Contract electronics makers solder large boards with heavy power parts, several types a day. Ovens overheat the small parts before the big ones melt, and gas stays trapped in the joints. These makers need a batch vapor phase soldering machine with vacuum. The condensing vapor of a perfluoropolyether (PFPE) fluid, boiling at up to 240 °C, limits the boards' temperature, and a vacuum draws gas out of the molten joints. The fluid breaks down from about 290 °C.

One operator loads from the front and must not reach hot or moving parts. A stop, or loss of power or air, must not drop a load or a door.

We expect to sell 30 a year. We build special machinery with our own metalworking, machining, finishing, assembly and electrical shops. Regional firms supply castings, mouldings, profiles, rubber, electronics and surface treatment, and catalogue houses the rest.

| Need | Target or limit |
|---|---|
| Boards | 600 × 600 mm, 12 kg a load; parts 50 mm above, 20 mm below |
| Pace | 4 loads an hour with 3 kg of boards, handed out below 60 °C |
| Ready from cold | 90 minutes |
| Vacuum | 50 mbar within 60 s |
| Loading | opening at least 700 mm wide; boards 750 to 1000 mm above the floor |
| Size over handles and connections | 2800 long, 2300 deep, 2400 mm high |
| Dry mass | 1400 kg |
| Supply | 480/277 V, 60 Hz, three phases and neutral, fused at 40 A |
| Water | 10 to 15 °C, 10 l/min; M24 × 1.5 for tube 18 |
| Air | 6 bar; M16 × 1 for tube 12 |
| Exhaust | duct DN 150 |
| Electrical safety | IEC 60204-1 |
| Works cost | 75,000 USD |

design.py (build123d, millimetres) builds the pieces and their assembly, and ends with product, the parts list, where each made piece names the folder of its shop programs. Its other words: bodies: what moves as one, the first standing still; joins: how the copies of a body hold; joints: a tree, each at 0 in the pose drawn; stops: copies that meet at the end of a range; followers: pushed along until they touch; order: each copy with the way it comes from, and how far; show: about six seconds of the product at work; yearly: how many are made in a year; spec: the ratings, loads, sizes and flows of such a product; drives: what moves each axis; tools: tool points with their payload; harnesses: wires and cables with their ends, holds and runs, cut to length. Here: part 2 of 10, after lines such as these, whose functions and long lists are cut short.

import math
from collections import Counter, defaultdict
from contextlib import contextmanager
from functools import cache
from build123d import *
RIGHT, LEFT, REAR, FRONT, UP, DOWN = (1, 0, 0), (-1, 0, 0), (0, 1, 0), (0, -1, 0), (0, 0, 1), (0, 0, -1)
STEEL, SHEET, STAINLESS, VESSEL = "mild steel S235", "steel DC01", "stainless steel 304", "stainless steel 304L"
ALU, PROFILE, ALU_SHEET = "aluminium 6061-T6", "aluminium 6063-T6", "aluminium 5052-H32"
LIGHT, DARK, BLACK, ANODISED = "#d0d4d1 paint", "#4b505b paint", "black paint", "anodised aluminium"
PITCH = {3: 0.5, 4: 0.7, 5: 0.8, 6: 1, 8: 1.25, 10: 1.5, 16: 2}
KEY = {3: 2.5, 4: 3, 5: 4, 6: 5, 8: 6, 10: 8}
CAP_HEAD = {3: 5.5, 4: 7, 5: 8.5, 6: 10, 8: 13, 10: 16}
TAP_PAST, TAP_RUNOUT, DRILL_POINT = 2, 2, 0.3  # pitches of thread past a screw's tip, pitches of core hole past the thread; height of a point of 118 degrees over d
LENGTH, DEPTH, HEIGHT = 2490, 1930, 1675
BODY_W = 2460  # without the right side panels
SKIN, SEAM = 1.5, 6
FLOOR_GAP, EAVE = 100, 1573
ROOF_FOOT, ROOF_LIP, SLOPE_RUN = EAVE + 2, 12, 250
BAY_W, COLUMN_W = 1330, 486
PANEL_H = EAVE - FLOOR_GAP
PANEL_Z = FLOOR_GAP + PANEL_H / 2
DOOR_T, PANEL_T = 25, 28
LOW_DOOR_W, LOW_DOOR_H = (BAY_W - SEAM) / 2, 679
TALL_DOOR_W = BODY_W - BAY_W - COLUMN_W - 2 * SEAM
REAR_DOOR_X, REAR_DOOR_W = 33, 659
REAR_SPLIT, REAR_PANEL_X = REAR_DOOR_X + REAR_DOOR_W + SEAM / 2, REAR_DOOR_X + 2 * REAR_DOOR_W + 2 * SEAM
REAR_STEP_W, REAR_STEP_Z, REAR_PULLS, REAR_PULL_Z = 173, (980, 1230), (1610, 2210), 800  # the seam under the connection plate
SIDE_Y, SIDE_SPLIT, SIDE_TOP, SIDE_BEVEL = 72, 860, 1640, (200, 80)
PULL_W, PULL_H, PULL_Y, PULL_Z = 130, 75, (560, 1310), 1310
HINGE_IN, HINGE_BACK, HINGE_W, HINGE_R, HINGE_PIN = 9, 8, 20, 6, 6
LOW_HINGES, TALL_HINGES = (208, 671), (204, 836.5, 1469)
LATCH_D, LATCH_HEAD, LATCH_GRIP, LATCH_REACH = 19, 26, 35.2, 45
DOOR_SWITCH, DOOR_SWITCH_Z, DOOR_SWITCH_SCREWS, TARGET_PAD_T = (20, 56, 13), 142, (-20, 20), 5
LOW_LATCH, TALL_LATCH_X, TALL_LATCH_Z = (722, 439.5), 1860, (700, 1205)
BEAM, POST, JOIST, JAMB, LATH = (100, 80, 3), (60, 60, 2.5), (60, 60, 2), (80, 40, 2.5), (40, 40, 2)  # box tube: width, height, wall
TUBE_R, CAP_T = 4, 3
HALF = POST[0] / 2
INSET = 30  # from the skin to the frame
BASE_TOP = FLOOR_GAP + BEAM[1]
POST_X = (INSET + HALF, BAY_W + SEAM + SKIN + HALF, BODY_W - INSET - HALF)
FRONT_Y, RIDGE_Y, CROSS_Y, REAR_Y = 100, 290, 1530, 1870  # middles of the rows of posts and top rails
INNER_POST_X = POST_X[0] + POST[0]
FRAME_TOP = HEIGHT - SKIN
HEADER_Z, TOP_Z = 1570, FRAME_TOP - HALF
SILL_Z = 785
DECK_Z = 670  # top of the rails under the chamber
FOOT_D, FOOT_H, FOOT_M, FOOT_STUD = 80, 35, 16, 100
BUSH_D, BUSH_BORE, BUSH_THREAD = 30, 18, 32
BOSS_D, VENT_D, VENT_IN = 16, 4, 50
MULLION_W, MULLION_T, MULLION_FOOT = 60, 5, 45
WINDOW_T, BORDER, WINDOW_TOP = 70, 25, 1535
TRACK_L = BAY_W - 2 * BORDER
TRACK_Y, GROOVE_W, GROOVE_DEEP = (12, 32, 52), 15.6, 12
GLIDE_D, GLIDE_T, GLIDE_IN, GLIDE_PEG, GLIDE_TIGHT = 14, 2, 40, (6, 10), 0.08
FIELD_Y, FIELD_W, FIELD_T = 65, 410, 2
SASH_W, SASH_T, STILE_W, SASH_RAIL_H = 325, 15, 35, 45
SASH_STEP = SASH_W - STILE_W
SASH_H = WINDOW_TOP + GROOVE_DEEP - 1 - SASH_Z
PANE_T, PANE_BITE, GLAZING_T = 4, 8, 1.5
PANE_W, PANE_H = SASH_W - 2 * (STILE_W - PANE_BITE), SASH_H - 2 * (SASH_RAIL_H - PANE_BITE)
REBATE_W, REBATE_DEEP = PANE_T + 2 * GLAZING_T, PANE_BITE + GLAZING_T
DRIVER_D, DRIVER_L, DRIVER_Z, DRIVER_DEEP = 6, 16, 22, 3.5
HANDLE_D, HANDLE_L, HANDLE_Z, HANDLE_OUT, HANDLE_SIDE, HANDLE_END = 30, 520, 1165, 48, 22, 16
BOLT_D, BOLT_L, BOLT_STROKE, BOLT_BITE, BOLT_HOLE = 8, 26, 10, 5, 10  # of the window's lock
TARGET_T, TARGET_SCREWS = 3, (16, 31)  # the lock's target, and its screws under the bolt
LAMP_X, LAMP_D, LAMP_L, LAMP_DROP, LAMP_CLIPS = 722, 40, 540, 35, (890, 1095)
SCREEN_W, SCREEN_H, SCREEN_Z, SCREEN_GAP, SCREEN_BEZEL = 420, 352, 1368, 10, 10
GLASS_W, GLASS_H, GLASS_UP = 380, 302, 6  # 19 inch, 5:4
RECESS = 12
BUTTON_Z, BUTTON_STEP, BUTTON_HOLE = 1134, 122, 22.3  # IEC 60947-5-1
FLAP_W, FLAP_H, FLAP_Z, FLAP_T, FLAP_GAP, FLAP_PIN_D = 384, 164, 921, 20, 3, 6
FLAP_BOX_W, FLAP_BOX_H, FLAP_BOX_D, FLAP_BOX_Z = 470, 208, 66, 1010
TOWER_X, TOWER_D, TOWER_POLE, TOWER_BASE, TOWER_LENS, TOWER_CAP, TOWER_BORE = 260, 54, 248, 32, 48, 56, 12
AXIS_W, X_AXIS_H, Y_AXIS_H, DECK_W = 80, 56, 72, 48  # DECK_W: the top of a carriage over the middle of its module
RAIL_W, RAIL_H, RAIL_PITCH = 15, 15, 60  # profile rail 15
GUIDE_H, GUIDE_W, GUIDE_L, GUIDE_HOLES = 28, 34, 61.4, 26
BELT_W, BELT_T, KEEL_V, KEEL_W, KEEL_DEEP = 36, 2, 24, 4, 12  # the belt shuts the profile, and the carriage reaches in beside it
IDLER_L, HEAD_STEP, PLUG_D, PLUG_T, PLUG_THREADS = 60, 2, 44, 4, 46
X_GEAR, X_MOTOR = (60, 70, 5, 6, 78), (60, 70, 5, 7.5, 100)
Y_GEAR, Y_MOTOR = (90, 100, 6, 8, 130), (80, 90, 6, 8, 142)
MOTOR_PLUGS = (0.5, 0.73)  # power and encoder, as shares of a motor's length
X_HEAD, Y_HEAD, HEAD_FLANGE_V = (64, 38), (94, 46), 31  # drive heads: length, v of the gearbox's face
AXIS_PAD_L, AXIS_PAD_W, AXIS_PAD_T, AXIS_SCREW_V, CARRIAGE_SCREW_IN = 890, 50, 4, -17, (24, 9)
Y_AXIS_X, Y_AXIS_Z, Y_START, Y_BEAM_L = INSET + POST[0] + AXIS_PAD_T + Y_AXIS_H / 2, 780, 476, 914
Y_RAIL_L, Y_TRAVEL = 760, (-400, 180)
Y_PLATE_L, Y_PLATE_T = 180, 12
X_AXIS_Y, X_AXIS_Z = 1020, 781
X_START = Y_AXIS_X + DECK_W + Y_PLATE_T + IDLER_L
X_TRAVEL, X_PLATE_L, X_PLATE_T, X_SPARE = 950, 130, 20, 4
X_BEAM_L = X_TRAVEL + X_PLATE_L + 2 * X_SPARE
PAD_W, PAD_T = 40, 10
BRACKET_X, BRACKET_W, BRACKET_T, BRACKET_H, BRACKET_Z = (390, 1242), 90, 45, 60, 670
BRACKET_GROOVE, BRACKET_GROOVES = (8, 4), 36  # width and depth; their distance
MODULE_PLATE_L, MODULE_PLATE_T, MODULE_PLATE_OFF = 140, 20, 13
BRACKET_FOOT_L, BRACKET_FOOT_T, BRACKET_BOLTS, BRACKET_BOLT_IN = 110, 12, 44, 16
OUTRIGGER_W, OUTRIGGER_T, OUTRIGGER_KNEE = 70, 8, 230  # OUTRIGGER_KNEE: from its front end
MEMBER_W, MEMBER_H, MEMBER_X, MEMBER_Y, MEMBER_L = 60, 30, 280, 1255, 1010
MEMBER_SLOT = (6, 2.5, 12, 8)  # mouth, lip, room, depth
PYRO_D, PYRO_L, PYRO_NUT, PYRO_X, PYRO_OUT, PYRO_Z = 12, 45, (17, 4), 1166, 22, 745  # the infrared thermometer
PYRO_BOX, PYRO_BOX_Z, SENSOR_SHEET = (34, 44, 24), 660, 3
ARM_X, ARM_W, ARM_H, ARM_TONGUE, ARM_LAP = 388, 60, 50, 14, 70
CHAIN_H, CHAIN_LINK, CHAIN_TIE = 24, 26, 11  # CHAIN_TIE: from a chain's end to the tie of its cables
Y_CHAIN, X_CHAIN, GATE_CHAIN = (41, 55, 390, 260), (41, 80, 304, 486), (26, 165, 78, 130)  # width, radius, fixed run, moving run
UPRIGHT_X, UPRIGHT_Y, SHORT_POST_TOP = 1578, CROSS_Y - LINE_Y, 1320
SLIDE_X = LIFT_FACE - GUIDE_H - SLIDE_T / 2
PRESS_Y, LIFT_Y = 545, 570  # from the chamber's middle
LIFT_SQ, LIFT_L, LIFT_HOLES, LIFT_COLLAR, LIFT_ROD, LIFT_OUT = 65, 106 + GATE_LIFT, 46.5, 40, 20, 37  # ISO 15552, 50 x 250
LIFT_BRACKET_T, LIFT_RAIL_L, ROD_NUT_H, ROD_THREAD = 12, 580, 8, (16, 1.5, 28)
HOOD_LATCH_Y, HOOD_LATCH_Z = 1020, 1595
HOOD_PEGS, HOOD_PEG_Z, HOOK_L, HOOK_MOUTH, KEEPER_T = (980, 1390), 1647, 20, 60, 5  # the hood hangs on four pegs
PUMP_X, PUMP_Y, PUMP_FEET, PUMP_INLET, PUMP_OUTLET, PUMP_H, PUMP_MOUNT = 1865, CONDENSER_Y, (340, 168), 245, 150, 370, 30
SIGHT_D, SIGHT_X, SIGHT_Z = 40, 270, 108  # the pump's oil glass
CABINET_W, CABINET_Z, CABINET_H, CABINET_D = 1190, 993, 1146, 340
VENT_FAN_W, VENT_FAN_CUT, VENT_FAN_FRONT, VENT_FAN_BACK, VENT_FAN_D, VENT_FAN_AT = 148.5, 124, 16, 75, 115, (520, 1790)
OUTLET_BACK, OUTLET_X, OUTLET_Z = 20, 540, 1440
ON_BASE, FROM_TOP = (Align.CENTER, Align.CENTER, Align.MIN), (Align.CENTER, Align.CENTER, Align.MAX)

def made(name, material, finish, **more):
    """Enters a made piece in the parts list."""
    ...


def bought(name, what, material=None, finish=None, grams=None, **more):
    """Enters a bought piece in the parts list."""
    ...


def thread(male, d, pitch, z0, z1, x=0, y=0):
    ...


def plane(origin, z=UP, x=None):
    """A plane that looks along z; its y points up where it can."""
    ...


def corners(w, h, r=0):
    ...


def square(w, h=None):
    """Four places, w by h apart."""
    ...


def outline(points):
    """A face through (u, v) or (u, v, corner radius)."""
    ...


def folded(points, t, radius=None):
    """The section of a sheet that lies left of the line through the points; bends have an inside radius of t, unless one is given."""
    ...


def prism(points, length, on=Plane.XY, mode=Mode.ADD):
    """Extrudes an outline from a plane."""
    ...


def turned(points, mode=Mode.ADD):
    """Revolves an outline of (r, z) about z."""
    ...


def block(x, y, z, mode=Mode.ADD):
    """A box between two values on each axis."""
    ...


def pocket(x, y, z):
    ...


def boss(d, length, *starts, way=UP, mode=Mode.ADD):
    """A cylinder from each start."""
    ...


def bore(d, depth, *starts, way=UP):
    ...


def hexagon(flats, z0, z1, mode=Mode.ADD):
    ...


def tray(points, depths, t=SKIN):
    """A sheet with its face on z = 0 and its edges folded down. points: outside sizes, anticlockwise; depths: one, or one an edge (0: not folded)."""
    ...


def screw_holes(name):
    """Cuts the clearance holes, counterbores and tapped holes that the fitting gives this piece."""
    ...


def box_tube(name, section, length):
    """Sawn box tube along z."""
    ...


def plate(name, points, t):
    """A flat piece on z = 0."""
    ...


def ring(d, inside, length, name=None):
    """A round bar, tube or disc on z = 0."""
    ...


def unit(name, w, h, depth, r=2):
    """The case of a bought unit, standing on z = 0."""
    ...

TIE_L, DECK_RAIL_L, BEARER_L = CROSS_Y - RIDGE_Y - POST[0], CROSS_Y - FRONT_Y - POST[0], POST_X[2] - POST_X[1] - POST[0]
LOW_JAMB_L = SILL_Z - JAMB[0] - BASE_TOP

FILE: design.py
@made("Cabinet rail", STEEL, LIGHT)
def make_cabinet_rail():
    return box_tube("Cabinet rail", JOIST, POST_X[1] - INNER_POST_X - POST[0])


@made("Condenser rail", STEEL, LIGHT)
def make_condenser_rail():
    return box_tube("Condenser rail", JOIST, POST_X[2] - UPRIGHT_X - POST[0])


@made("Short post", STEEL, LIGHT)
def make_short_post():
    return box_tube("Short post", POST, SHORT_POST_TOP - BASE_TOP)


@made("Post cap", STEEL, LIGHT)
def make_post_cap():
    return plate("Post cap", corners(*POST[:2], TUBE_R), CAP_T)


@made("Hood rail", STEEL, LIGHT)
def make_hood_rail():
    return box_tube("Hood rail", LATH, TIE_L)


@made("Latch keeper", STEEL, LIGHT)
def make_latch_keeper():
    """It hangs from a hood rail, outside the cheek, for the claw of the hood's latch."""
    top, neck = FRAME_TOP - TUBE_R - HOOD_LATCH_Z, HOOD_PEG_Z - HOOD_LATCH_Z
    return plate("Latch keeper", [(4, -16), (LID_LIP, -16), (LID_LIP, top, 4), (-SKIN, top), (-SKIN, neck), (4, neck, 2)], KEEPER_T)


@made("Stack rail", STEEL, LIGHT)
def make_stack_rail():
    return box_tube("Stack rail", LATH, BEARER_L)


@made("Low jamb", STEEL, LIGHT)
def make_low_jamb():
    return box_tube("Low jamb", JAMB, LOW_JAMB_L)


@made("Tall jamb", STEEL, LIGHT)
def make_tall_jamb():
    return box_tube("Tall jamb", JAMB, EAVE - BASE_TOP - CAP_T)


@made("Sill", STEEL, LIGHT)
def make_sill():
    return box_tube("Sill", JAMB, BAY_W - 2 * CAP_T)


RAFTER_RUN, RAFTER_RISE = RIDGE_Y - FRONT_Y - POST[0], TOP_Z - HEADER_Z
RAFTER_L, RAFTER_PITCH = math.hypot(RAFTER_RUN, RAFTER_RISE), math.degrees(math.atan2(RAFTER_RISE, RAFTER_RUN))


@made("Rafter", STEEL, LIGHT)
def make_rafter():
    lean = LATH[1] * RAFTER_RISE / RAFTER_RUN
    with BuildPart() as rafter:
        with Locations((0, 0, -LATH[1])):
            add(box_tube(None, LATH, RAFTER_L + 2 * LATH[1]))
        prism([(-LATH[1], -lean), (LATH[1], lean), (LATH[1], RAFTER_L + lean), (-LATH[1], RAFTER_L - lean)], 2 * LATH[0], Plane.YZ.offset(-LATH[0]), Mode.INTERSECT)  # mitres
        screw_holes("Rafter")
    return rafter.part


@made("Jamb cap", STEEL, LIGHT)
def make_jamb_cap():
    return plate("Jamb cap", corners(*JAMB[:2], TUBE_R), CAP_T)


@made("Foot bush", STEEL, LIGHT, threads=[thread(False, FOOT_M, PITCH[FOOT_M], 0, BUSH_THREAD)])
def make_foot_bush():
    with BuildPart() as bush:
        high, shoulder = BEAM[1] - BEAM[2], BUSH_THREAD + (BUSH_BORE - FOOT_M) * DRILL_POINT
        turned([(FOOT_M / 2, 0), (BUSH_D / 2, 0), (BUSH_D / 2, high), (BUSH_BORE / 2, high), (BUSH_BORE / 2, shoulder), (FOOT_M / 2, BUSH_THREAD)])
    return bush.part


@made("Mullion", STEEL, LIGHT)
def make_mullion():
    return plate("Mullion", corners(MULLION_W, LOW_JAMB_L), MULLION_T)


@made("Rear mullion", STEEL, LIGHT)
def make_rear_mullion():
    """The rear doors latch behind it; it is unscrewed to let the mounting plate out."""
    end = CABINET_H / 2 - SKIN
    with BuildPart() as mullion:
        prism(folded([(-end, MULLION_FOOT), (-end, 0), (end, 0), (end, MULLION_FOOT)], MULLION_T), MULLION_W, Plane.YZ.offset(-MULLION_W / 2))
        screw_holes("Rear mullion")
    return mullion.part


@made("Axis pad", STEEL, LIGHT)
def make_axis_pad():
    """Milled after welding, in one set-up with the rail pad. It ends short of the module's heads."""
    return plate("Axis pad", corners(AXIS_PAD_L, AXIS_PAD_W), AXIS_PAD_T)


@made("Rail pad", STEEL, BLACK)
def make_rail_pad():
    return plate("Rail pad", corners(Y_RAIL_L + 20, PAD_W), PAD_T)  # milled after welding


@made("Lift pad", STEEL, LIGHT)
def make_lift_pad():
    return plate("Lift pad", corners(LIFT_RAIL_L, PAD_W), PAD_T)  # milled after welding


@made("Lift bracket", STEEL, LIGHT)
def make_lift_bracket():
    with BuildPart() as bracket:
        reach, side = UPRIGHT_X - HALF - SLIDE_X, UPRIGHT_Y - LIFT_Y
        prism([(-40, -40, 8), (reach, -40), (reach, side + 26), (0, side + 26, 8), (-40, 40, 8)], LIFT_BRACKET_T)
        bore(LIFT_COLLAR + 0.5, LIFT_BRACKET_T)
        screw_holes("Lift bracket")
    return bracket.part


@made("Panel boss", STEEL, LIGHT)
def make_panel_boss():
    return ring(BOSS_D, 0, INSET - SKIN, "Panel boss")


@made("Long panel boss", STEEL, LIGHT)
def make_long_panel_boss():
    return ring(BOSS_D, 0, LENGTH - BODY_W + INSET - SKIN, "Long panel boss")


@bought("Foot stud", "machine foot M16 x 100, damped base 80, 800 kg", "zinc steel", "zinc steel", 216, threads=[thread(True, FOOT_M, 2, 0, FOOT_STUD)])
def make_foot_stud():
    with BuildPart() as stud:
        boss(FOOT_M, FOOT_STUD)
        hexagon(24, -7, 0)
    return stud.part


@bought("Foot base", "machine foot M16 x 100, damped base 80, 800 kg", "PA6-GF30", "black plastic", 90)
def make_foot_base():
    with BuildPart() as base:
        turned([(0, -FOOT_H), (FOOT_D / 2, -FOOT_H), (FOOT_D / 2, 17 - FOOT_H, 5), (15, -7), (0, -7)])
    return base.part


@bought("Foot nut", "ISO4035 M16")
def make_foot_nut():
    with BuildPart() as nut:
        hexagon(24, 0, 8)
        bore(FOOT_M, 8)
    return nut.part


# ---------------- Roofs, panels and doors

REAR_W = BODY_W - REAR_PANEL_X


@made("Connection plate", SHEET, LIGHT)
def make_connection_plate():
    """Water and air come in through it, and it stays on during service."""
    step_w, (low, high) = REAR_STEP_W - SEAM / 2, [z + SEAM / 2 for z in REAR_STEP_Z]
    with BuildPart() as panel:
        tray([(0, low), (step_w, low), (step_w, high), (REAR_W, high), (REAR_W, EAVE), (0, EAVE)], (DOOR_T, 0, DOOR_T, DOOR_T, DOOR_T, DOOR_T))
        pocket((step_w, step_w + 2 * SKIN), (high, high + 4 * SKIN), (-DOOR_T, 0))  # bend relief
        screw_holes("Connection plate")
    return panel.part


ROOF_LINE = [(DEPTH, ROOF_FOOT), (DEPTH, HEIGHT), (SLOPE_RUN, HEIGHT), (0, ROOF_FOOT + ROOF_LIP), (0, ROOF_FOOT)]
SIDE_W = DEPTH - SIDE_Y


def roof(name, width):
    """From x = 0, with the front edge at y = 0 and the top at z = 0."""
    with BuildPart() as sheet:
        prism(folded([(y, z - HEIGHT) for y, z in ROOF_LINE], SKIN), width, Plane.YZ)
        screw_holes(name)
    return sheet.part


@made("Left roof", SHEET, LIGHT)
def make_left_roof():
    return roof("Left roof", BAY_W)


@made("Right roof", SHEET, LIGHT)
def make_right_roof():
    return roof("Right roof", BODY_W - BAY_W - SEAM)


@made("Gable", SHEET, LIGHT)
def make_gable():
    return plate("Gable", folded([(y, z - HEIGHT) for y, z in ROOF_LINE], SKIN)[len(ROOF_LINE):], SKIN)


def fold_reliefs(x, *edges):
    """Slits that part the long folds of a side panel into lengths for the brake."""
    with Locations(*[(x + k * SIDE_W / 6, y) for y in edges for k in (-1, 1)]):
        Box(SKIN, 4 * SKIN + 1, 2 * PANEL_T, mode=Mode.SUBTRACT)


@made("Left panel", SHEET, LIGHT)
def make_left_panel():
    with BuildPart() as panel:
        tray(corners(SIDE_W, PANEL_H), PANEL_T)
        fold_reliefs(0, -PANEL_H / 2, PANEL_H / 2)
        for y in PULL_Y:
            prism(corners(PULL_W - 16, PULL_H - 16, 4), SKIN, plane((SIDE_Y + SIDE_W / 2 - y, PULL_Z - PANEL_Z, -SKIN)), Mode.SUBTRACT)
        screw_holes("Left panel")
    return panel.part


@made("Lower right panel", SHEET, LIGHT)
def make_lower_right_panel():
    with BuildPart() as panel:
        high = SIDE_SPLIT - SEAM / 2 - FLOOR_GAP
        tray([(0, 0), (SIDE_W, 0), (SIDE_W, high), (0, high)], PANEL_T)
        fold_reliefs(SIDE_W / 2, 0, high)
        screw_holes("Lower right panel")
    return panel.part


@made("Upper right panel", SHEET, LIGHT)
def make_upper_right_panel():
    with BuildPart() as panel:
        high = SIDE_TOP - SIDE_SPLIT - SEAM / 2
        tray([(0, 0), (SIDE_W, 0), (SIDE_W, high), (SIDE_BEVEL[0], high), (0, high - SIDE_BEVEL[1])], PANEL_T)
        fold_reliefs(SIDE_W / 2, 0, high)
        screw_holes("Upper right panel")
    return panel.part


@made("Rear panel", SHEET, LIGHT)
def make_rear_panel():
    """It comes off by its two pulls, and no line passes through it. From the machine's right edge and the floor."""
    step_w, (low, high) = REAR_STEP_W + SEAM / 2, [z - SEAM / 2 for z in REAR_STEP_Z]
    with BuildPart() as panel:
        tray([(0, FLOOR_GAP), (REAR_W, FLOOR_GAP), (REAR_W, high), (step_w, high), (step_w, low), (0, low)], (DOOR_T, DOOR_T, DOOR_T, 0, 0, DOOR_T))
        with BuildSketch():
            with Locations((450, 470)):
                with GridLocations(130, 24, 4, 8):
                    SlotOverall(110, 8)  # air for the vacuum pump
            with Locations((BODY_W - PUMP_X - SIGHT_X, BASE_TOP + PUMP_MOUNT + SIGHT_Z)):
                Circle(SIGHT_D / 2)  # the oil level is read from outside
            with Locations(*[(BODY_W - x, REAR_PULL_Z) for x in REAR_PULLS]):
                RectangleRounded(PULL_W - 16, PULL_H - 16, 4)
        extrude(amount=-SKIN, mode=Mode.SUBTRACT)
        screw_holes("Rear panel")
    return panel.part


def door(name, w, h, hinges):
    """Hinged at its +x edge."""
    with BuildPart() as leaf:
        tray(corners(w, h), DOOR_T)
        with Locations(*[(w / 2, z - FLOOR_GAP - h / 2) for z in hinges]):
            Box(2 * (HINGE_IN + HINGE_R + 2), HINGE_W + 1, 2 * DOOR_T, mode=Mode.SUBTRACT)
        screw_holes(name)
    return leaf.part


@made("Left door", SHEET, LIGHT)
def make_left_door():
    return door("Left door", LOW_DOOR_W, LOW_DOOR_H, LOW_HINGES)


@made("Middle door", SHEET, LIGHT)
def make_middle_door():
    return door("Middle door", LOW_DOOR_W, LOW_DOOR_H, LOW_HINGES)


@made("Tall door", SHEET, LIGHT)
def make_tall_door():
    return door("Tall door", TALL_DOOR_W, PANEL_H, TALL_HINGES)


@made("Outer rear door", SHEET, LIGHT)
def make_outer_rear_door():
    with BuildPart() as leaf:
        add(door("Outer rear door", REAR_DOOR_W, PANEL_H, TALL_HINGES))
        with Locations((REAR_DOOR_X + REAR_DOOR_W / 2 - OUTLET_X, OUTLET_Z - PANEL_Z)):
            Box(VENT_FAN_CUT, VENT_FAN_CUT, 4 * SKIN, mode=Mode.SUBTRACT)
    return leaf.part


@made("Inner rear door", SHEET, LIGHT)
def make_inner_rear_door():
    return door("Inner rear door", REAR_DOOR_W, PANEL_H, TALL_HINGES)


@bought("Hinge block", "cabinet corner hinge 110 degrees, pin 6, weld-on leaf", "steel", "blackened steel", 45)
def make_hinge_block():
    with BuildPart() as leaf:
        reach = INSET - HINGE_BACK
        prism([(-HINGE_R, -HINGE_R, HINGE_R), (HINGE_R, -HINGE_R, HINGE_R), (HINGE_R, reach), (-HINGE_R, reach)], HINGE_W, Plane.XY.offset(-HINGE_W / 2))
        bore(HINGE_PIN + 0.1, HINGE_W, (0, 0, -HINGE_W / 2))
        screw_holes("Hinge block")
    return leaf.part


@bought("Hinge leaf", "cabinet corner hinge 110 degrees, pin 6, weld-on leaf", "mild steel S235", "steel", 70)
def make_hinge_leaf():
    with BuildPart() as leaf:
        r = HINGE_BACK - SKIN
        prism([(-r, -r, r), (26, -r), (26, r), (-r, r, r)], HINGE_W + 24, Plane.XY.offset(-HINGE_W / 2 - 12))
        pocket((-r, 14), (-r, r), (-HINGE_W / 2 - 0.05, HINGE_W / 2 + 0.05))
        Cylinder(HINGE_PIN / 2, HINGE_W + 2)
    return leaf.part


@bought("Latch housing", "quarter-turn latch 19 x 30, double-bit insert", "zinc", "zinc steel", 35, threads=[thread(True, LATCH_D, 1, 0, -30)])
def make_latch_housing():
    with BuildPart() as housing:
        turned([(6.05, -30), (LATCH_D / 2, -30), (LATCH_D / 2, 0), (LATCH_HEAD / 2, 0), (LATCH_HEAD / 2, 2), (LATCH_HEAD / 2 - 2, 4), (7.55, 4), (7.55, -4), (6.05, -4)])
    return housing.part


@bought("Latch insert", "quarter-turn latch 19 x 30, double-bit insert", "zinc", "blackened steel", 25)
def make_latch_insert():
    with BuildPart() as insert:
        turned([(0, -LATCH_GRIP), (7.5, -LATCH_GRIP), (7.5, -30.05), (6, -30.05), (6, -3.95), (7.5, -3.95), (7.5, -2), (2.5, -2), (2.5, 3), (0, 3)])
        block((-5, 5), (-1, 1), (-2, 3))  # bits
        block((-4, 4), (-4, 4), (-LATCH_GRIP - 2.5, -LATCH_GRIP))
        screw_holes("Latch insert")
    return insert.part


@bought("Latch nut", "panel nut M19 x 1", "zinc steel", "zinc steel", 8, threads=[thread(False, LATCH_D, 1, 0, 5)])
def make_latch_nut():
    with BuildPart() as nut:
        hexagon(24, 0, 5)
        bore(LATCH_D, 5)
    return nut.part


@bought("Latch cam", "latch cam 45, square 8", "zinc steel", "zinc steel", 20)
def make_latch_cam():
    with BuildPart() as cam:
        prism([(-9, -9, 8), (LATCH_REACH, -9, 4), (LATCH_REACH, 9, 4), (-9, 9, 8)], 4)
        pocket((-4, 4), (-4, 4), (1.5, 4))
        for s in (-1, 1):
            prism([(3 * s, 4), (9 * s, 0.5), (9 * s, 4)], LATCH_REACH, Plane.YZ.offset(LATCH_REACH / 3), Mode.SUBTRACT)  # ramps that draw the door in
        screw_holes("Latch cam")
    return cam.part


@bought("Door magnet", "magnetic door stop 20 x 28.5, for a screw M5", "steel", "zinc steel", 45)
def make_door_magnet():
    return ring(20, 0, INSET - SKIN, "Door magnet")


@bought("Door switch", "coded magnetic safety switch, two channels, 24 V", "PA6-GF30", "yellow plastic", 40)
def make_door_switch():
    return unit("Door switch", *DOOR_SWITCH)


@bought("Door target", "coded magnet for a door interlock", "PA6-GF30", "yellow plastic", 25)
def make_door_target():
    return unit("Door target", *DOOR_SWITCH[:2], DOOR_SWITCH[2] - TARGET_PAD_T)


@made("Target pad", STEEL, LIGHT)
def make_target_pad():
    return plate("Target pad", corners(*DOOR_SWITCH[:2], 2), TARGET_PAD_T)


@bought("Recessed pull", "snap-in recessed pull 130 x 75", "ABS", "black plastic", 45)
def make_recessed_pull():
    with BuildPart() as pull:
        prism(corners(PULL_W, PULL_H, 6), 2)
        prism(corners(PULL_W - 16, PULL_H - 16, 4), 22, Plane.XY.offset(-22))
        block((-20, 20), (7.5 - PULL_H / 2, PULL_H / 2 - 7.5), (-SKIN - 2, -SKIN))  # barbs
        prism(corners(PULL_W - 19, PULL_H - 19, 3), 22, Plane.XY.offset(-20), Mode.SUBTRACT)
    return pull.part


# ---------------- Window


def track(name, high, void, voids_at):
    """Extruded along z; x is the depth from the front, and the grooves open at y = 0."""
    with BuildPart() as profile:
        block((0, WINDOW_T), (-high, 0), (0, TRACK_L))
        for y, wide in [*[(y, GROOVE_W) for y in TRACK_Y], (FIELD_Y, FIELD_T + 0.2)]:
            pocket((y - wide / 2, y + wide / 2), (-GROOVE_DEEP if wide == GROOVE_W else -GROOVE_DEEP / 2, 0), (0, TRACK_L))
        for x in voids_at:
            prism(corners(*void, 2), TRACK_L, plane((x, -(high + GROOVE_DEEP) / 2, 0)), Mode.SUBTRACT)
        screw_holes(name)
    return profile.part


@made("Bottom track", PROFILE, LIGHT)
def make_bottom_track():
    return track("Bottom track", BORDER, (12, 6), [(a + b) / 2 for a, b in zip(TRACK_Y, TRACK_Y[1:])])


@made("Top track", PROFILE, LIGHT)
def make_top_track():
    return track("Top track", EAVE - WINDOW_TOP, (34, 18), [WINDOW_T / 2])


def window_jamb(name):
    with BuildPart() as jamb:
        with BuildSketch():
            RectangleRounded(BORDER, WINDOW_T, 1)
            RectangleRounded(BORDER - 8, 34, 2, mode=Mode.SUBTRACT)
        extrude(amount=EAVE - SILL_Z)
        screw_holes(name)
    return jamb.part


@made("Left window jamb", PROFILE, LIGHT)
def make_left_window_jamb():
    return window_jamb("Left window jamb")


@made("Right window jamb", PROFILE, LIGHT)
def make_right_window_jamb():
    return window_jamb("Right window jamb")


@made("Blank field", ALU_SHEET, LIGHT)
def make_blank_field():
    return plate("Blank field", corners(FIELD_W, WINDOW_TOP - SILL_Z - BORDER + GROOVE_DEEP), FIELD_T)


@made("Glider", "acetal (POM)", "white plastic")
def make_glider():
    """A button on which the sash runs; its peg is pressed into the rail."""
    r, top = (GLIDE_PEG[0] + GLIDE_TIGHT) / 2, GLIDE_T + GLIDE_PEG[1]
    with BuildPart() as button:
        turned([(0, 0), (GLIDE_D / 2 - 0.5, 0), (GLIDE_D / 2, 0.5), (GLIDE_D / 2, GLIDE_T), (r, GLIDE_T), (r, top - 1), (r - 0.5, top), (0, top)])
    return button.part


@made("Sash stop", "acetal (POM)", "black plastic")
def make_sash_stop():
    return plate("Sash stop", corners(30, SASH_T), 10)


DRIVER_GROOVE = Pos(0, DRIVER_Z, DRIVER_DEEP - SASH_T / 2) * outline(corners(SASH_STEP + DRIVER_D, DRIVER_D + 2, DRIVER_D / 2))  # its floor; for the pin of the next sash


def sash_rail(name):
    """Along x; the glass enters at y = 0, and z points to the front."""
    with BuildPart() as rail:
        block((-SASH_W / 2, SASH_W / 2), (0, SASH_RAIL_H), (-SASH_T / 2, SASH_T / 2))
        pocket((-SASH_W / 2, SASH_W / 2), (0, REBATE_DEEP), (-REBATE_W / 2, REBATE_W / 2))
        if name != "Bottom sash rail":
            extrude(DRIVER_GROOVE, amount=DRIVER_DEEP, dir=DOWN, mode=Mode.SUBTRACT)
        screw_holes(name)
    return rail.part


@made("Bottom sash rail", PROFILE, "#dfe2e1 paint")
def make_bottom_sash_rail():
    return sash_rail("Bottom sash rail")


@made("Top sash rail", PROFILE, "#dfe2e1 paint")
def make_top_sash_rail():
    return sash_rail("Top sash rail")


@made("Driven sash rail", PROFILE, "#dfe2e1 paint")
def make_driven_sash_rail():
    return sash_rail("Driven sash rail")


def sash_stile(name):
    """Along y; the glass enters at x = 0."""
    with BuildPart() as stile:
        half = SASH_H / 2 - SASH_RAIL_H
        block((0, STILE_W), (-half, half), (-SASH_T / 2, SASH_T / 2))
        pocket((0, REBATE_DEEP), (-half, half), (-REBATE_W / 2, REBATE_W / 2))
        screw_holes(name)
    return stile.part


@made("Sash stile", PROFILE, "#dfe2e1 paint")
def make_sash_stile():
    return sash_stile("Sash stile")


@made("Handle stile", PROFILE, "#dfe2e1 paint")
def make_handle_stile():
    return sash_stile("Handle stile")


@bought("Pane", "toughened glass pane 4 x 271 x 672", "glass", "clear", 1810)
def make_pane():
    with BuildPart() as pane:
        Box(PANE_W, PANE_H, PANE_T)
    return pane.part


@bought("Glazing channel", "rubber U-channel for glass of 4, 1900 long", "rubber EPDM", "grey rubber", 80)
def make_glazing_channel():
    with BuildPart() as channel:
        Box(PANE_W + 2 * GLAZING_T, PANE_H + 2 * GLAZING_T, REBATE_W)
        Box(PANE_W - 2 * PANE_BITE, PANE_H - 2 * PANE_BITE, REBATE_W, mode=Mode.SUBTRACT)
        Box(PANE_W, PANE_H, PANE_T, mode=Mode.SUBTRACT)
    return channel.part


@bought("Driver pin", "ISO2338 6x16")
def make_driver_pin():
    return ring(DRIVER_D, 0, DRIVER_L)


@made("Handle bar", ALU, "#e6e7e3 paint")
def make_handle_bar():
    return ring(HANDLE_D, 0, HANDLE_L, "Handle bar")


def handle_bracket(name):
    """Round the bar's axis; its foot lies on the stile, at +y."""
    with BuildPart() as bracket:
        r = HANDLE_D / 2
        boss(HANDLE_D, HANDLE_END)
        prism([(0.8 * r, -0.5 * r), (HANDLE_SIDE + 11, HANDLE_OUT - 10, 10), (HANDLE_SIDE + 11, HANDLE_OUT), (HANDLE_SIDE - 11, HANDLE_OUT), (-0.8 * r, 0.5 * r)], HANDLE_END)
        screw_holes(name)
    return bracket.part


@made("Lower handle bracket", ALU, ANODISED)
def make_lower_handle_bracket():
    return handle_bracket("Lower handle bracket")


@made("Upper handle bracket", ALU, ANODISED)
def make_upper_handle_bracket():
    return handle_bracket("Upper handle bracket")


GUARD_LOCK = "coded safety door switch with locking bolt 8, spring to lock, solenoid to release, 1000 N, 24 V 7 W"


@bought("Lock bolt", GUARD_LOCK, "stainless steel", "stainless", 10)
def make_lock_bolt():
    with BuildPart() as bolt:
        turned([(0, 0), (BOLT_D / 2 - 1, 0), (BOLT_D / 2, 1), (BOLT_D / 2, BOLT_L), (0, BOLT_L)])
    return bolt.part


@bought("Guard lock", GUARD_LOCK, "PA6-GF30", "black plastic", 240)
def make_guard_lock():
    return unit("Guard lock", 30, 60, 48)


@bought("Guard target", "coded target plate for a safety door switch", "steel", "zinc steel", 30)
def make_guard_target():
    return unit("Guard target", 28, 50, TARGET_T)


@bought("Lamp", "machine tube lamp 40 x 540, LED 24 V 12 W", "PC", "white plastic", 420)
def make_lamp():
    return ring(LAMP_D, 0, LAMP_L)


@bought("Lamp clip", "pipe clip 40", "PA6", "black plastic", 30)
def make_lamp_clip():
    with BuildPart() as clip:
        prism([(-25, -25, 25), (25, -25, 25), (25, LAMP_DROP), (-25, LAMP_DROP)], 60, Plane.XY.offset(-30))
        bore(LAMP_D, 60, (0, 0, -30))
        screw_holes("Lamp clip")
    return clip.part


# ---------------- Control column and signal tower


@made("Column", SHEET, DARK)
def make_column():
    with BuildPart() as column:
        deep = FRONT_Y + HALF - 5
        tray(corners(COLUMN_W, PANEL_H), (DOOR_T, deep, DOOR_T, deep))
        for z0, z1 in ((FLOOR_GAP, BASE_TOP + 8), (HEADER_Z - HALF - 8, EAVE)):
            pocket((-COLUMN_W, COLUMN_W), (z0 - PANEL_Z, z1 - PANEL_Z), (-deep, -DOOR_T))  # round the beam and the header
        for z in TALL_LATCH_Z:
            pocket((0, COLUMN_W), (z - PANEL_Z - 35, z - PANEL_Z + 35), (-LATCH_GRIP - 6, 0.2 - LATCH_GRIP))  # for the cams of the tall door
        prism(corners(SCREEN_W + 2 * SCREEN_GAP, SCREEN_H + 2 * SCREEN_GAP, 3), SKIN, plane((0, SCREEN_Z - PANEL_Z, -SKIN)), Mode.SUBTRACT)
        prism(corners(FLAP_W + 2 * FLAP_GAP, FLAP_H + 2 * FLAP_GAP, 1), SKIN, plane((0, FLAP_Z + FLAP_H / 2 - PANEL_Z, -SKIN)), Mode.SUBTRACT)
        bore(BUTTON_HOLE, SKIN, *[(k * BUTTON_STEP, BUTTON_Z - PANEL_Z, -SKIN) for k in (-1, 0, 1)])
        screw_holes("Column")
    return column.part


@made("Screen recess", SHEET, "#2b2e36 paint")
def make_screen_recess():
    with BuildPart() as recess:
        tray(corners(SCREEN_W + 2 * SCREEN_GAP + 4, SCREEN_H + 2 * SCREEN_GAP + 4), RECESS)
        prism(corners(SCREEN_W - 38, SCREEN_H - 38, 3), SKIN, Plane.XY.offset(-SKIN), Mode.SUBTRACT)
        screw_holes("Screen recess")
    return recess.part


@bought("Screen case", "panel computer with touch screen 19 inch, 24 V 60 W", "aluminium", "#c9ccce paint", 5200)
def make_screen_case():
    with BuildPart() as case:
        prism(corners(SCREEN_W, SCREEN_H, 4), SCREEN_BEZEL)
        prism(corners(SCREEN_W - 40, SCREEN_H - 40, 4), 45, Plane.XY.offset(-45))
        prism(corners(GLASS_W + 2, GLASS_H + 2), 3, plane((0, GLASS_UP, SCREEN_BEZEL - 3)), Mode.SUBTRACT)
        screw_holes("Screen case")
    return case.part


@bought("Screen glass", "panel computer with touch screen 19 inch, 24 V 60 W", "glass", "#141a30 plastic", 570)
def make_screen_glass():
    return unit("Screen glass", GLASS_W, GLASS_H, 2, 0)


def button(head):
    with BuildPart() as knob:
        turned([(0, -20), (11, -20), (11, 0), (15, 0), *head])
    return knob.part


BUTTON_THREAD = [thread(True, 22, 1, 0, -20)]
FLUSH_HEAD = [(15, 10, 2), (12, 10), (12, 12, 1), (0, 12)]


@bought("Stop button", "emergency stop button 22, mushroom 30, twist to release", "PA6", "#c8372d plastic", 35, threads=BUTTON_THREAD)
def make_stop_button():
    return button([(15, 8), (10, 12), (10, 20), (16, 20), (16, 32, 5), (0, 32)])

@bought("Start button", "push button 22, flush, lit 24 V", "PC", "#cfe060 plastic", 20, threads=BUTTON_THREAD)
def make_start_button():
    return button(FLUSH_HEAD)


@bought("Reset button", "push button 22, flush", "PA6", "#b4bcc4 plastic", 20, threads=BUTTON_THREAD)
def make_reset_button():
    return button(FLUSH_HEAD)


@bought("Contact block", "contact block with ring nut 22, two contacts, 24 V", "PA6", "black plastic", 30, threads=[thread(False, 22, 1, 0, 20)])
def make_contact_block():
    with BuildPart() as contacts:
        prism(corners(30, 30, 3), 48)
        bore(22, 20)
    return contacts.part


@made("Flap", SHEET, DARK)
def make_flap():
    with BuildPart() as flap:
        tray(corners(FLAP_W, FLAP_H), FLAP_T)
        screw_holes("Flap")
    return flap.part


@made("Flap box", ALU_SHEET, DARK)
def make_flap_box():
    """Shuts off the bulkhead and its lift from the flap's opening."""
    with BuildPart() as box:
        tray(corners(FLAP_BOX_W, FLAP_BOX_H), FLAP_BOX_D)
        screw_holes("Flap box")
    return box.part


@made("Flap bearing", STEEL, DARK)
def make_flap_bearing():
    return plate("Flap bearing", corners(12, 24), FLAP_T)


@made("Flap strike", SHEET, DARK)
def make_flap_strike():
    with BuildPart() as strike:
        deep = LATCH_GRIP - 0.2 - SKIN
        prism(folded([(0, 20), (0, 0), (deep, 0), (deep, 20)], SKIN), 60, Plane.YZ.offset(-30))
    return strike.part


@made("Flap stop", SHEET, DARK)
def make_flap_stop():
    with BuildPart() as tab:
        prism(folded([(0, 20), (0, 0), (FLAP_T - SKIN, 0), (FLAP_T - SKIN, -14)], SKIN), 30, Plane.YZ.offset(-15))
    return tab.part


@bought("Flap pin", "ISO2338 6x20")
def make_flap_pin():
    return ring(FLAP_PIN_D, 0, 20)


@bought("Keyboard", "compact keyboard 290 x 105, USB 5 V", "ABS", "black plastic", 380)
def make_keyboard():
    with BuildPart() as keyboard:
        prism(corners(290, 105, 4), 11)
        with Locations((0, 0, 11)):
            with GridLocations(19, 19, 14, 5):
                Box(16, 16, 3, align=ON_BASE)
    return keyboard.part


TOWER = "light tower 54 mm, 3 segments and sounder, tube 250, LED 24 V 6 W"


@bought("Tower pole", TOWER, "aluminium", "black plastic", 220, threads=[thread(False, 12, 1, TOWER_POLE + TOWER_BASE - 8, TOWER_POLE + TOWER_BASE)])
def make_tower_pole():
    with BuildPart() as pole:
        top = TOWER_POLE + TOWER_BASE
        turned([(6, 0), (27, 0), (27, 4), (10, 4), (10, TOWER_POLE), (TOWER_D / 2, TOWER_POLE + 6, 4), (TOWER_D / 2, top), (6, top)])
        screw_holes("Tower pole")
    return pole.part


def tower_lamp():
    with BuildPart() as lamp:
        turned([(0, -8), (6, -8), (6, 0), (TOWER_D / 2, 0), (TOWER_D / 2, TOWER_LENS), (6, TOWER_LENS), (6, TOWER_LENS - 9), (0, TOWER_LENS - 9)])
    return lamp.part


LAMP_THREADS = [thread(True, 12, 1, 0, -8), thread(False, 12, 1, TOWER_LENS - 9, TOWER_LENS)]


@bought("Green lamp", TOWER, "PC", "#45b649 plastic", 60, threads=LAMP_THREADS)
def make_green_lamp():
    return tower_lamp()


@bought("Amber lamp", TOWER, "PC", "#d08a1c plastic", 60, threads=LAMP_THREADS)
def make_amber_lamp():
    return tower_lamp()


@bought("Red lamp", TOWER, "PC", "#c0281e plastic", 60, threads=LAMP_THREADS)
def make_red_lamp():
    return tower_lamp()


@bought("Sounder", TOWER, "PC", "#26282a plastic", 70, threads=LAMP_THREADS[:1])
def make_sounder():
    with BuildPart() as cap:
        turned([(0, -8), (6, -8), (6, 0), (TOWER_D / 2, 0), (TOWER_D / 2, TOWER_CAP, 4), (0, TOWER_CAP)])
    return cap.part


# ---------------- Belt axes

ACROSS = Plane(origin=(0, 0, 0), x_dir=RIGHT, z_dir=FRONT)  # outlines in u and w
X_HOME = X_START + X_SPARE + X_PLATE_L / 2
# Each axis comes complete from its maker. At 150 mm a turn through 5:1, 600 rpm give 300 mm/s, and the motors' rated torque 255 and 480 N
BELT_AXIS = "closed toothed-belt linear actuator {}, with ball rail guide and end buffers, 150 mm a turn, complete with planetary gearbox 5:1 and servo motor 230 V {}, 3000 rpm, with absolute encoder"
X_ACTUATOR, Y_ACTUATOR = BELT_AXIS.format("80 x 56, stroke 950", "400 W, 1.27 N m"), BELT_AXIS.format("80 x 72, stroke 580", "750 W, 2.39 N m")


def axis_module(name, high, length, way, head, gear, plugged=False):
    """The profile from x = 0, with the idler head before it and the drive head behind. way: from where to where the carriage reaches."""
    top, side, plug = high / 2, AXIS_W / 2, length + head[0] / 2
    with BuildPart() as module:
        prism(corners(AXIS_W, high, 3), length, Plane.YZ)
        pocket((0, length), (-BELT_W / 2, BELT_W / 2), (top - BELT_T, top))
        for s in (-1, 1):
            pocket(way, (s * KEEL_V - KEEL_W / 2, s * KEEL_V + KEEL_W / 2), (top - KEEL_DEEP, top))
            pocket((0, length), (s * side, s * (side - 2)), (-8, 8))
            for w in (8 - top, top - 8):
                pocket((0, length), (s * side, s * (side - 3)), (w - 1.5, w + 1.5))  # sensor and clamp grooves
        block((-IDLER_L, 0), (-side, side), (-top - HEAD_STEP, top + HEAD_STEP))
        block((length, length + head[0]), (-side, head[1]), (-top - HEAD_STEP, top + HEAD_STEP))
        block((length, length + head[0]), (HEAD_FLANGE_V, head[1]), (-gear[0] / 2, gear[0] / 2))
        if plugged:  # a seat for the gearbox on this side too
            bore(PLUG_D, PLUG_T, (plug, -side, 0), way=REAR)
            bore(5, 8, *[(plug + u, -side, w) for u, w in square(PLUG_THREADS)], way=REAR)
        screw_holes(name)
    return module.part


def axis_carriage(name, high, length):
    top, keel = high / 2, KEEL_W / 2 - 0.03
    with BuildPart() as carriage:
        prism([(-AXIS_W / 2, top + 1), (AXIS_W / 2, top + 1), (AXIS_W / 2, DECK_W, 2), (-AXIS_W / 2, DECK_W, 2)], length, Plane.YZ.offset(-length / 2))
        for v in (-KEEL_V, KEEL_V):
            block((-length / 2, length / 2), (v - keel, v + keel), (top - KEEL_DEEP + 0.03, top + 1))
        screw_holes(name)
    return carriage.part


def flange_screw_heads(sizes):
    """Behind a flange that lies under z = 0."""
    _, circle, screw, flange_t, _ = sizes
    with BuildSketch(Plane.XY.offset(-flange_t)) as heads:
        with PolarLocations(circle / 2, 4, 45):
            Circle(CAP_HEAD[screw] / 2)
            RegularPolygon(KEY[screw] / 2, 6, major_radius=False, mode=Mode.SUBTRACT)
    return heads.sketch


def gearbox_case(sizes, adapter_l):
    """Output flange on z = 0, round body, and the plate for the motor."""
    side, circle, screw, flange_t, length = sizes
    with BuildPart() as case:
        prism(corners(side, side, 4), flange_t, Plane.XY.offset(-flange_t))
        boss(circle - 2 * screw - 4, length, way=DOWN)
        prism(corners(side, side, 4), adapter_l, Plane.XY.offset(-length))
        extrude(flange_screw_heads(sizes), amount=-screw)
    return case.part


def motor_case(sizes):
    """Flange on z = 0, with room for the screws behind it."""
    side, circle, screw, flange_t, length = sizes
    with BuildPart() as case:
        prism(corners(side, side, 4), length - 20, Plane.XY.offset(20 - length))
        prism(corners(side - 4, side - 4, 4), 20, Plane.XY.offset(-length))  # encoder
        with Locations((0, 0, -flange_t)):
            with PolarLocations(side / 2, 3, 180, 270):
                with GridLocations(0, side / 10, 1, 4):
                    Box(3, 3, length, align=FROM_TOP, mode=Mode.SUBTRACT)  # cooling ribs
        with Locations((0, 0, -flange_t)):
            with PolarLocations(circle / 2 + 4, 4, 45):
                Cylinder(screw + 4.5, length, align=FROM_TOP, mode=Mode.SUBTRACT)
        extrude(flange_screw_heads(sizes), amount=-screw)
        with Locations(*[(0, side / 2, -share * length) for share in MOTOR_PLUGS]):
            Box(0.25 * side, 0.25 * side, 12)  # plug bases
    return case.part


@bought("X module", X_ACTUATOR, "aluminium", ANODISED, 6900)
def make_x_module():
    return axis_module("X module", X_AXIS_H, X_BEAM_L, (X_SPARE, X_BEAM_L - X_SPARE), X_HEAD, X_GEAR, plugged=True)


@bought("X carriage", X_ACTUATOR, "aluminium", ANODISED, 900)
def make_x_carriage():
    return axis_carriage("X carriage", X_AXIS_H, X_PLATE_L)


@bought("X belt", X_ACTUATOR, "rubber", "black rubber", 290)
def make_x_belt():
    return unit("X belt", X_BEAM_L, BELT_W, BELT_T, 0)


@bought("X head plug", X_ACTUATOR, "rubber NBR", "black rubber", 7)
def make_x_head_plug():
    return ring(PLUG_D, 0, PLUG_T)


@bought("X gearbox", X_ACTUATOR, "steel and aluminium", "aluminium", 1200)
def make_x_gearbox():
    return gearbox_case(X_GEAR, 20)


@bought("X motor", X_ACTUATOR, "aluminium and steel", "black paint", 1300)
def make_x_motor():
    return motor_case(X_MOTOR)


@bought("Y module", Y_ACTUATOR, "aluminium", ANODISED, 7200)
def make_y_module():
    middle = X_AXIS_Y - Y_START
    return axis_module("Y module", Y_AXIS_H, Y_BEAM_L, (middle + Y_TRAVEL[0] - Y_PLATE_L / 2, middle + Y_TRAVEL[1] + Y_PLATE_L / 2), Y_HEAD, Y_GEAR)


@bought("Y carriage", Y_ACTUATOR, "aluminium", ANODISED, 1000)
def make_y_carriage():
    return axis_carriage("Y carriage", Y_AXIS_H, Y_PLATE_L)


@bought("Y belt", Y_ACTUATOR, "rubber", "black rubber", 250)
def make_y_belt():
    return unit("Y belt", Y_BEAM_L, BELT_W, BELT_T, 0)


@bought("Y gearbox", Y_ACTUATOR, "steel and aluminium", "aluminium", 3460)
def make_y_gearbox():
    return gearbox_case(Y_GEAR, 36)


@bought("Y motor", Y_ACTUATOR, "aluminium and steel", "aluminium", 2600)
def make_y_motor():
    return motor_case(Y_MOTOR)


def guide_rail(name, length):
    with BuildPart() as rail:
        half = [(RAIL_W / 2, 0), (RAIL_W / 2, 6), (5.5, 8), (5.5, 10), (RAIL_W / 2, 12), (RAIL_W / 2, RAIL_H)]
        prism(half + [(-v, w) for v, w in half[::-1]], length, Plane.YZ.offset(-length / 2))
        screw_holes(name)
    return rail.part


@bought("Y rail", "profile rail size 15, 760 long", "bearing steel", "ground steel", 1100)
def make_y_rail():
    return guide_rail("Y rail", Y_RAIL_L)


@bought("Lift rail", "profile rail size 15, 580 long", "bearing steel", "ground steel", 840)
def make_lift_rail():
    return guide_rail("Lift rail", LIFT_RAIL_L)


@bought("Guide block", "profile rail block size 15, standard, with wipers and oil reservoir, 11.4 kN", "bearing steel", "ground steel", 180)
def make_guide_block():
    with BuildPart() as carriage:
        half = [(GUIDE_W / 2, GUIDE_H), (GUIDE_W / 2, 4.3), (7.55, 4.3), (7.55, 6.02), (5.55, 8.02), (5.55, 9.98), (7.55, 11.98), (7.55, RAIL_H + 0.05)]
        prism(half + [(-v, w) for v, w in half[::-1]], GUIDE_L, Plane.YZ.offset(-GUIDE_L / 2))
        screw_holes("Guide block")
    return carriage.part


@made("Y carriage plate", ALU, ANODISED)
def make_y_carriage_plate():
    return plate("Y carriage plate", corners(Y_PLATE_L, AXIS_W, 4), Y_PLATE_T)


MODULE_SOLE, MODULE_FRONT, SHOE_Z = X_AXIS_Z - X_AXIS_H / 2, X_AXIS_Y - AXIS_W / 2, DECK_Z + PAD_T + GUIDE_H
SHOE_T = MODULE_SOLE - MODULE_PLATE_T - SHOE_Z


@made("Support shoe", ALU, ANODISED)
def make_support_shoe():
    """From the right bracket to the guide block, at x = 0, on which that end of the X module runs."""
    left, side = BRACKET_X[1] - BRACKET_W / 2 - POST_X[1], AXIS_W / 2
    return plate("Support shoe", [(left, -side), (24, -side), (24, side), (left, side)], SHOE_T)


@made("Bracket plate", ALU, ANODISED)
def make_bracket_plate():
    return plate("Bracket plate", corners(BRACKET_W, AXIS_W), SHOE_T)


@made("Module plate", ALU, ANODISED)
def make_module_plate():
    return plate("Module plate", corners(MODULE_PLATE_L, AXIS_W), MODULE_PLATE_T)


@made("Bracket block", ALU, ANODISED)
def make_bracket_block():
    """z points to the front."""
    with BuildPart() as upright:
        prism(corners(BRACKET_W, BRACKET_H), BRACKET_T)
        with Locations((0, 0, BRACKET_T)), GridLocations(BRACKET_GROOVES, 0, 2, 1):
            Box(BRACKET_GROOVE[0], BRACKET_H, BRACKET_GROOVE[1], align=FROM_TOP, mode=Mode.SUBTRACT)
        screw_holes("Bracket block")
    return upright.part


@made("Bracket foot", ALU, ANODISED)
def make_bracket_foot():
    return plate("Bracket foot", corners(BRACKET_W, BRACKET_FOOT_L), BRACKET_FOOT_T)


@made("Outrigger", ALU_SHEET, ANODISED)
def make_outrigger():
    """From under a bracket's foot, at z = 0, back and down under the cross member."""
    end, drop = MEMBER_Y + MEMBER_W / 2 - MODULE_FRONT + BRACKET_FOOT_L, X_CHAIN_Z - MEMBER_H - BRACKET_Z + BRACKET_FOOT_T
    with BuildPart() as outrigger:
        prism(folded([(end, drop), (OUTRIGGER_KNEE, drop), (OUTRIGGER_KNEE, 0), (0, 0)], OUTRIGGER_T, 2 * OUTRIGGER_T), OUTRIGGER_W, Plane.YZ.offset(-OUTRIGGER_W / 2))
        screw_holes("Outrigger")
    return outrigger.part


@made("Cross member", PROFILE, ANODISED)
def make_cross_member():
    """Stock slot profile 60 x 30, along x; the X chain rolls on it."""
    mouth, lip, room, deep = MEMBER_SLOT
    half = [(mouth / 2, 0), (mouth / 2, -lip), (room / 2, -lip), (room / 2, 2.5 - deep), (room / 2 - 2.5, -deep)]
    slots = [((0, y, z), (0, 0, z)) for y, z in square(MEMBER_W / 2, MEMBER_H)] + [((0, y, 0), (0, y, 0)) for y in (-MEMBER_W / 2, MEMBER_W / 2)]
    with BuildPart() as member:
        prism(corners(MEMBER_W, MEMBER_H, 3), MEMBER_L, Plane.YZ)
        for at, out in slots:
            prism(half + [(-u, v) for u, v in half[::-1]], MEMBER_L, plane(at, RIGHT, Vector(out).cross(Vector(RIGHT))), Mode.SUBTRACT)
        for s in (-1, 1):
            prism(corners(12, 9, 2), MEMBER_L, plane((0, s * 13, 0), RIGHT), Mode.SUBTRACT)
        screw_holes("Cross member")
    return member.part


@made("Thermometer bracket", ALU_SHEET, ANODISED)
def make_thermometer_bracket():
    """Its tab lies behind the right bracket's block; the origin is in line with its front and its top."""
    half, low, tab = PYRO_BOX[0] / 2, PYRO_BOX_Z - PYRO_BOX[1] / 2 - PYRO_Z, BRACKET_Z + 2 - PYRO_Z
    with BuildPart() as bracket:
        prism(folded([(SENSOR_SHEET, low), (SENSOR_SHEET, 0), (-PYRO_OUT - half, 0)], SENSOR_SHEET), 2 * half, Plane.YZ.offset(-half))
        block((half, BRACKET_X[1] - PYRO_X), (0, SENSOR_SHEET), (tab, tab + 32))
        screw_holes("Thermometer bracket")
    return bracket.part


@bought("Thermometer head", "infrared sensing head M12 x 1 with hexagon collar and lead", "stainless steel 304", "stainless", 40, threads=[thread(True, PYRO_D, 1, 0, -PYRO_L / 2)])
def make_thermometer_head():
    """It looks up at the boards, and ends the cooling."""
    with BuildPart() as head:
        boss(PYRO_D, PYRO_L, (0, 0, -PYRO_L / 2))
        hexagon(PYRO_NUT[0], 0, 2 * PYRO_NUT[1])
        boss(PYRO_NUT[0], 8, (0, 0, PYRO_L / 2), way=DOWN)
        bore(PYRO_D - 2, 4, (0, 0, PYRO_L / 2), way=DOWN)  # lens
    return head.part


@bought("Thermometer nut", "thin hexagon nut M12 x 1", "stainless steel 304", "stainless", 4, threads=[thread(False, PYRO_D, 1, 0, PYRO_NUT[1])])
def make_thermometer_nut():
    with BuildPart() as nut:
        hexagon(PYRO_NUT[0], 0, PYRO_NUT[1])
        bore(PYRO_D, PYRO_NUT[1])
    return nut.part


@bought("Thermometer box", "transmitter for an infrared sensing head, 0 to 300 C, 4 to 20 mA, 24 V", "PA6", "black plastic", 45)
def make_thermometer_box():
    return unit("Thermometer box", *PYRO_BOX, 4)


@made("X carriage plate", ALU, ANODISED)
def make_x_carriage_plate():
    """Its tail reaches back over the X chain."""
    back, arm0, arm1, tail = -X_PLATE_L / 2, ARM_X - ARM_W / 2 - X_HOME, ARM_X + ARM_W / 2 - X_HOME, MEMBER_Y - X_AXIS_Y + 28
    return plate("X carriage plate", [(back, -45, 6), (arm0, -180, 10), (arm1, -180, 4), (arm1, 110, 4), (-5, 150, 10), (-5, tail, 6), (back, tail, 6)], X_PLATE_T)


def drag_chain(name, width, radius, fixed, moved):
    """The fixed end lies on z = 0 at x = 0; the chain runs to +x, and bends up and back."""
    high = 2 * radius + CHAIN_H
    low, top = (fixed, 0, CHAIN_H / 2), (fixed, 0, high - CHAIN_H / 2)
    middle = Wire([Edge.make_line((0, 0, low[2]), low), Edge.make_three_point_arc(low, (fixed + radius, 0, high / 2), top), Edge.make_line(top, (fixed - moved, 0, top[2]))])
    halves = 2 * round(middle.length / CHAIN_LINK)
    stations = [plane(middle @ (k / halves), FRONT, middle % (k / halves)).location for k in range(halves + 1)]

    def band(inset):
        outer, inner = radius + CHAIN_H / 2 - inset, radius - CHAIN_H / 2 + inset
        return [(0, inset), (fixed + outer, inset, outer), (fixed + outer, high - inset, outer), (fixed - moved, high - inset), (fixed - moved, high / 2 + inner),
                (fixed + inner, high / 2 + inner, inner), (fixed + inner, high / 2 - inner, inner), (0, high / 2 - inner)]

    with BuildPart() as chain:
        prism(band(0), width, ACROSS.offset(-width / 2))
        prism(band(2), width - 10, ACROSS.offset(5 - width / 2), Mode.SUBTRACT)
        with Locations(*[link * Pos(0, CHAIN_H / 2) for link in stations[1::2]], *[link * Pos(0, -CHAIN_H / 2) for link in stations[5::2]]):
            Box(CHAIN_LINK / 2, 6, width - 10, mode=Mode.SUBTRACT)  # between the cross bars; the fixed end has a closed floor for its screws
        with Locations(*stations[2:-1:2]):
            with Locations((0, 0, -width / 2), (0, 0, width / 2)):
                Box(1.5, CHAIN_H + 2, 3, mode=Mode.SUBTRACT)  # the links' seams
        screw_holes(name)
    return chain.part


@bought("Y chain", "energy chain 20 x 30 inside, R 55, 32 links", "PA6-GF30", "black plastic", 250)
def make_y_chain():
    return drag_chain("Y chain", *Y_CHAIN)


@bought("X chain", "energy chain 20 x 30 inside, R 80, 41 links", "PA6-GF30", "black plastic", 330)
def make_x_chain():
    return drag_chain("X chain", *X_CHAIN)


@bought("Bulkhead chain", "energy chain 20 x 16 inside, R 165, 28 links", "PA6-GF30", "black plastic", 200)
def make_bulkhead_chain():
    return drag_chain("Bulkhead chain", *GATE_CHAIN)
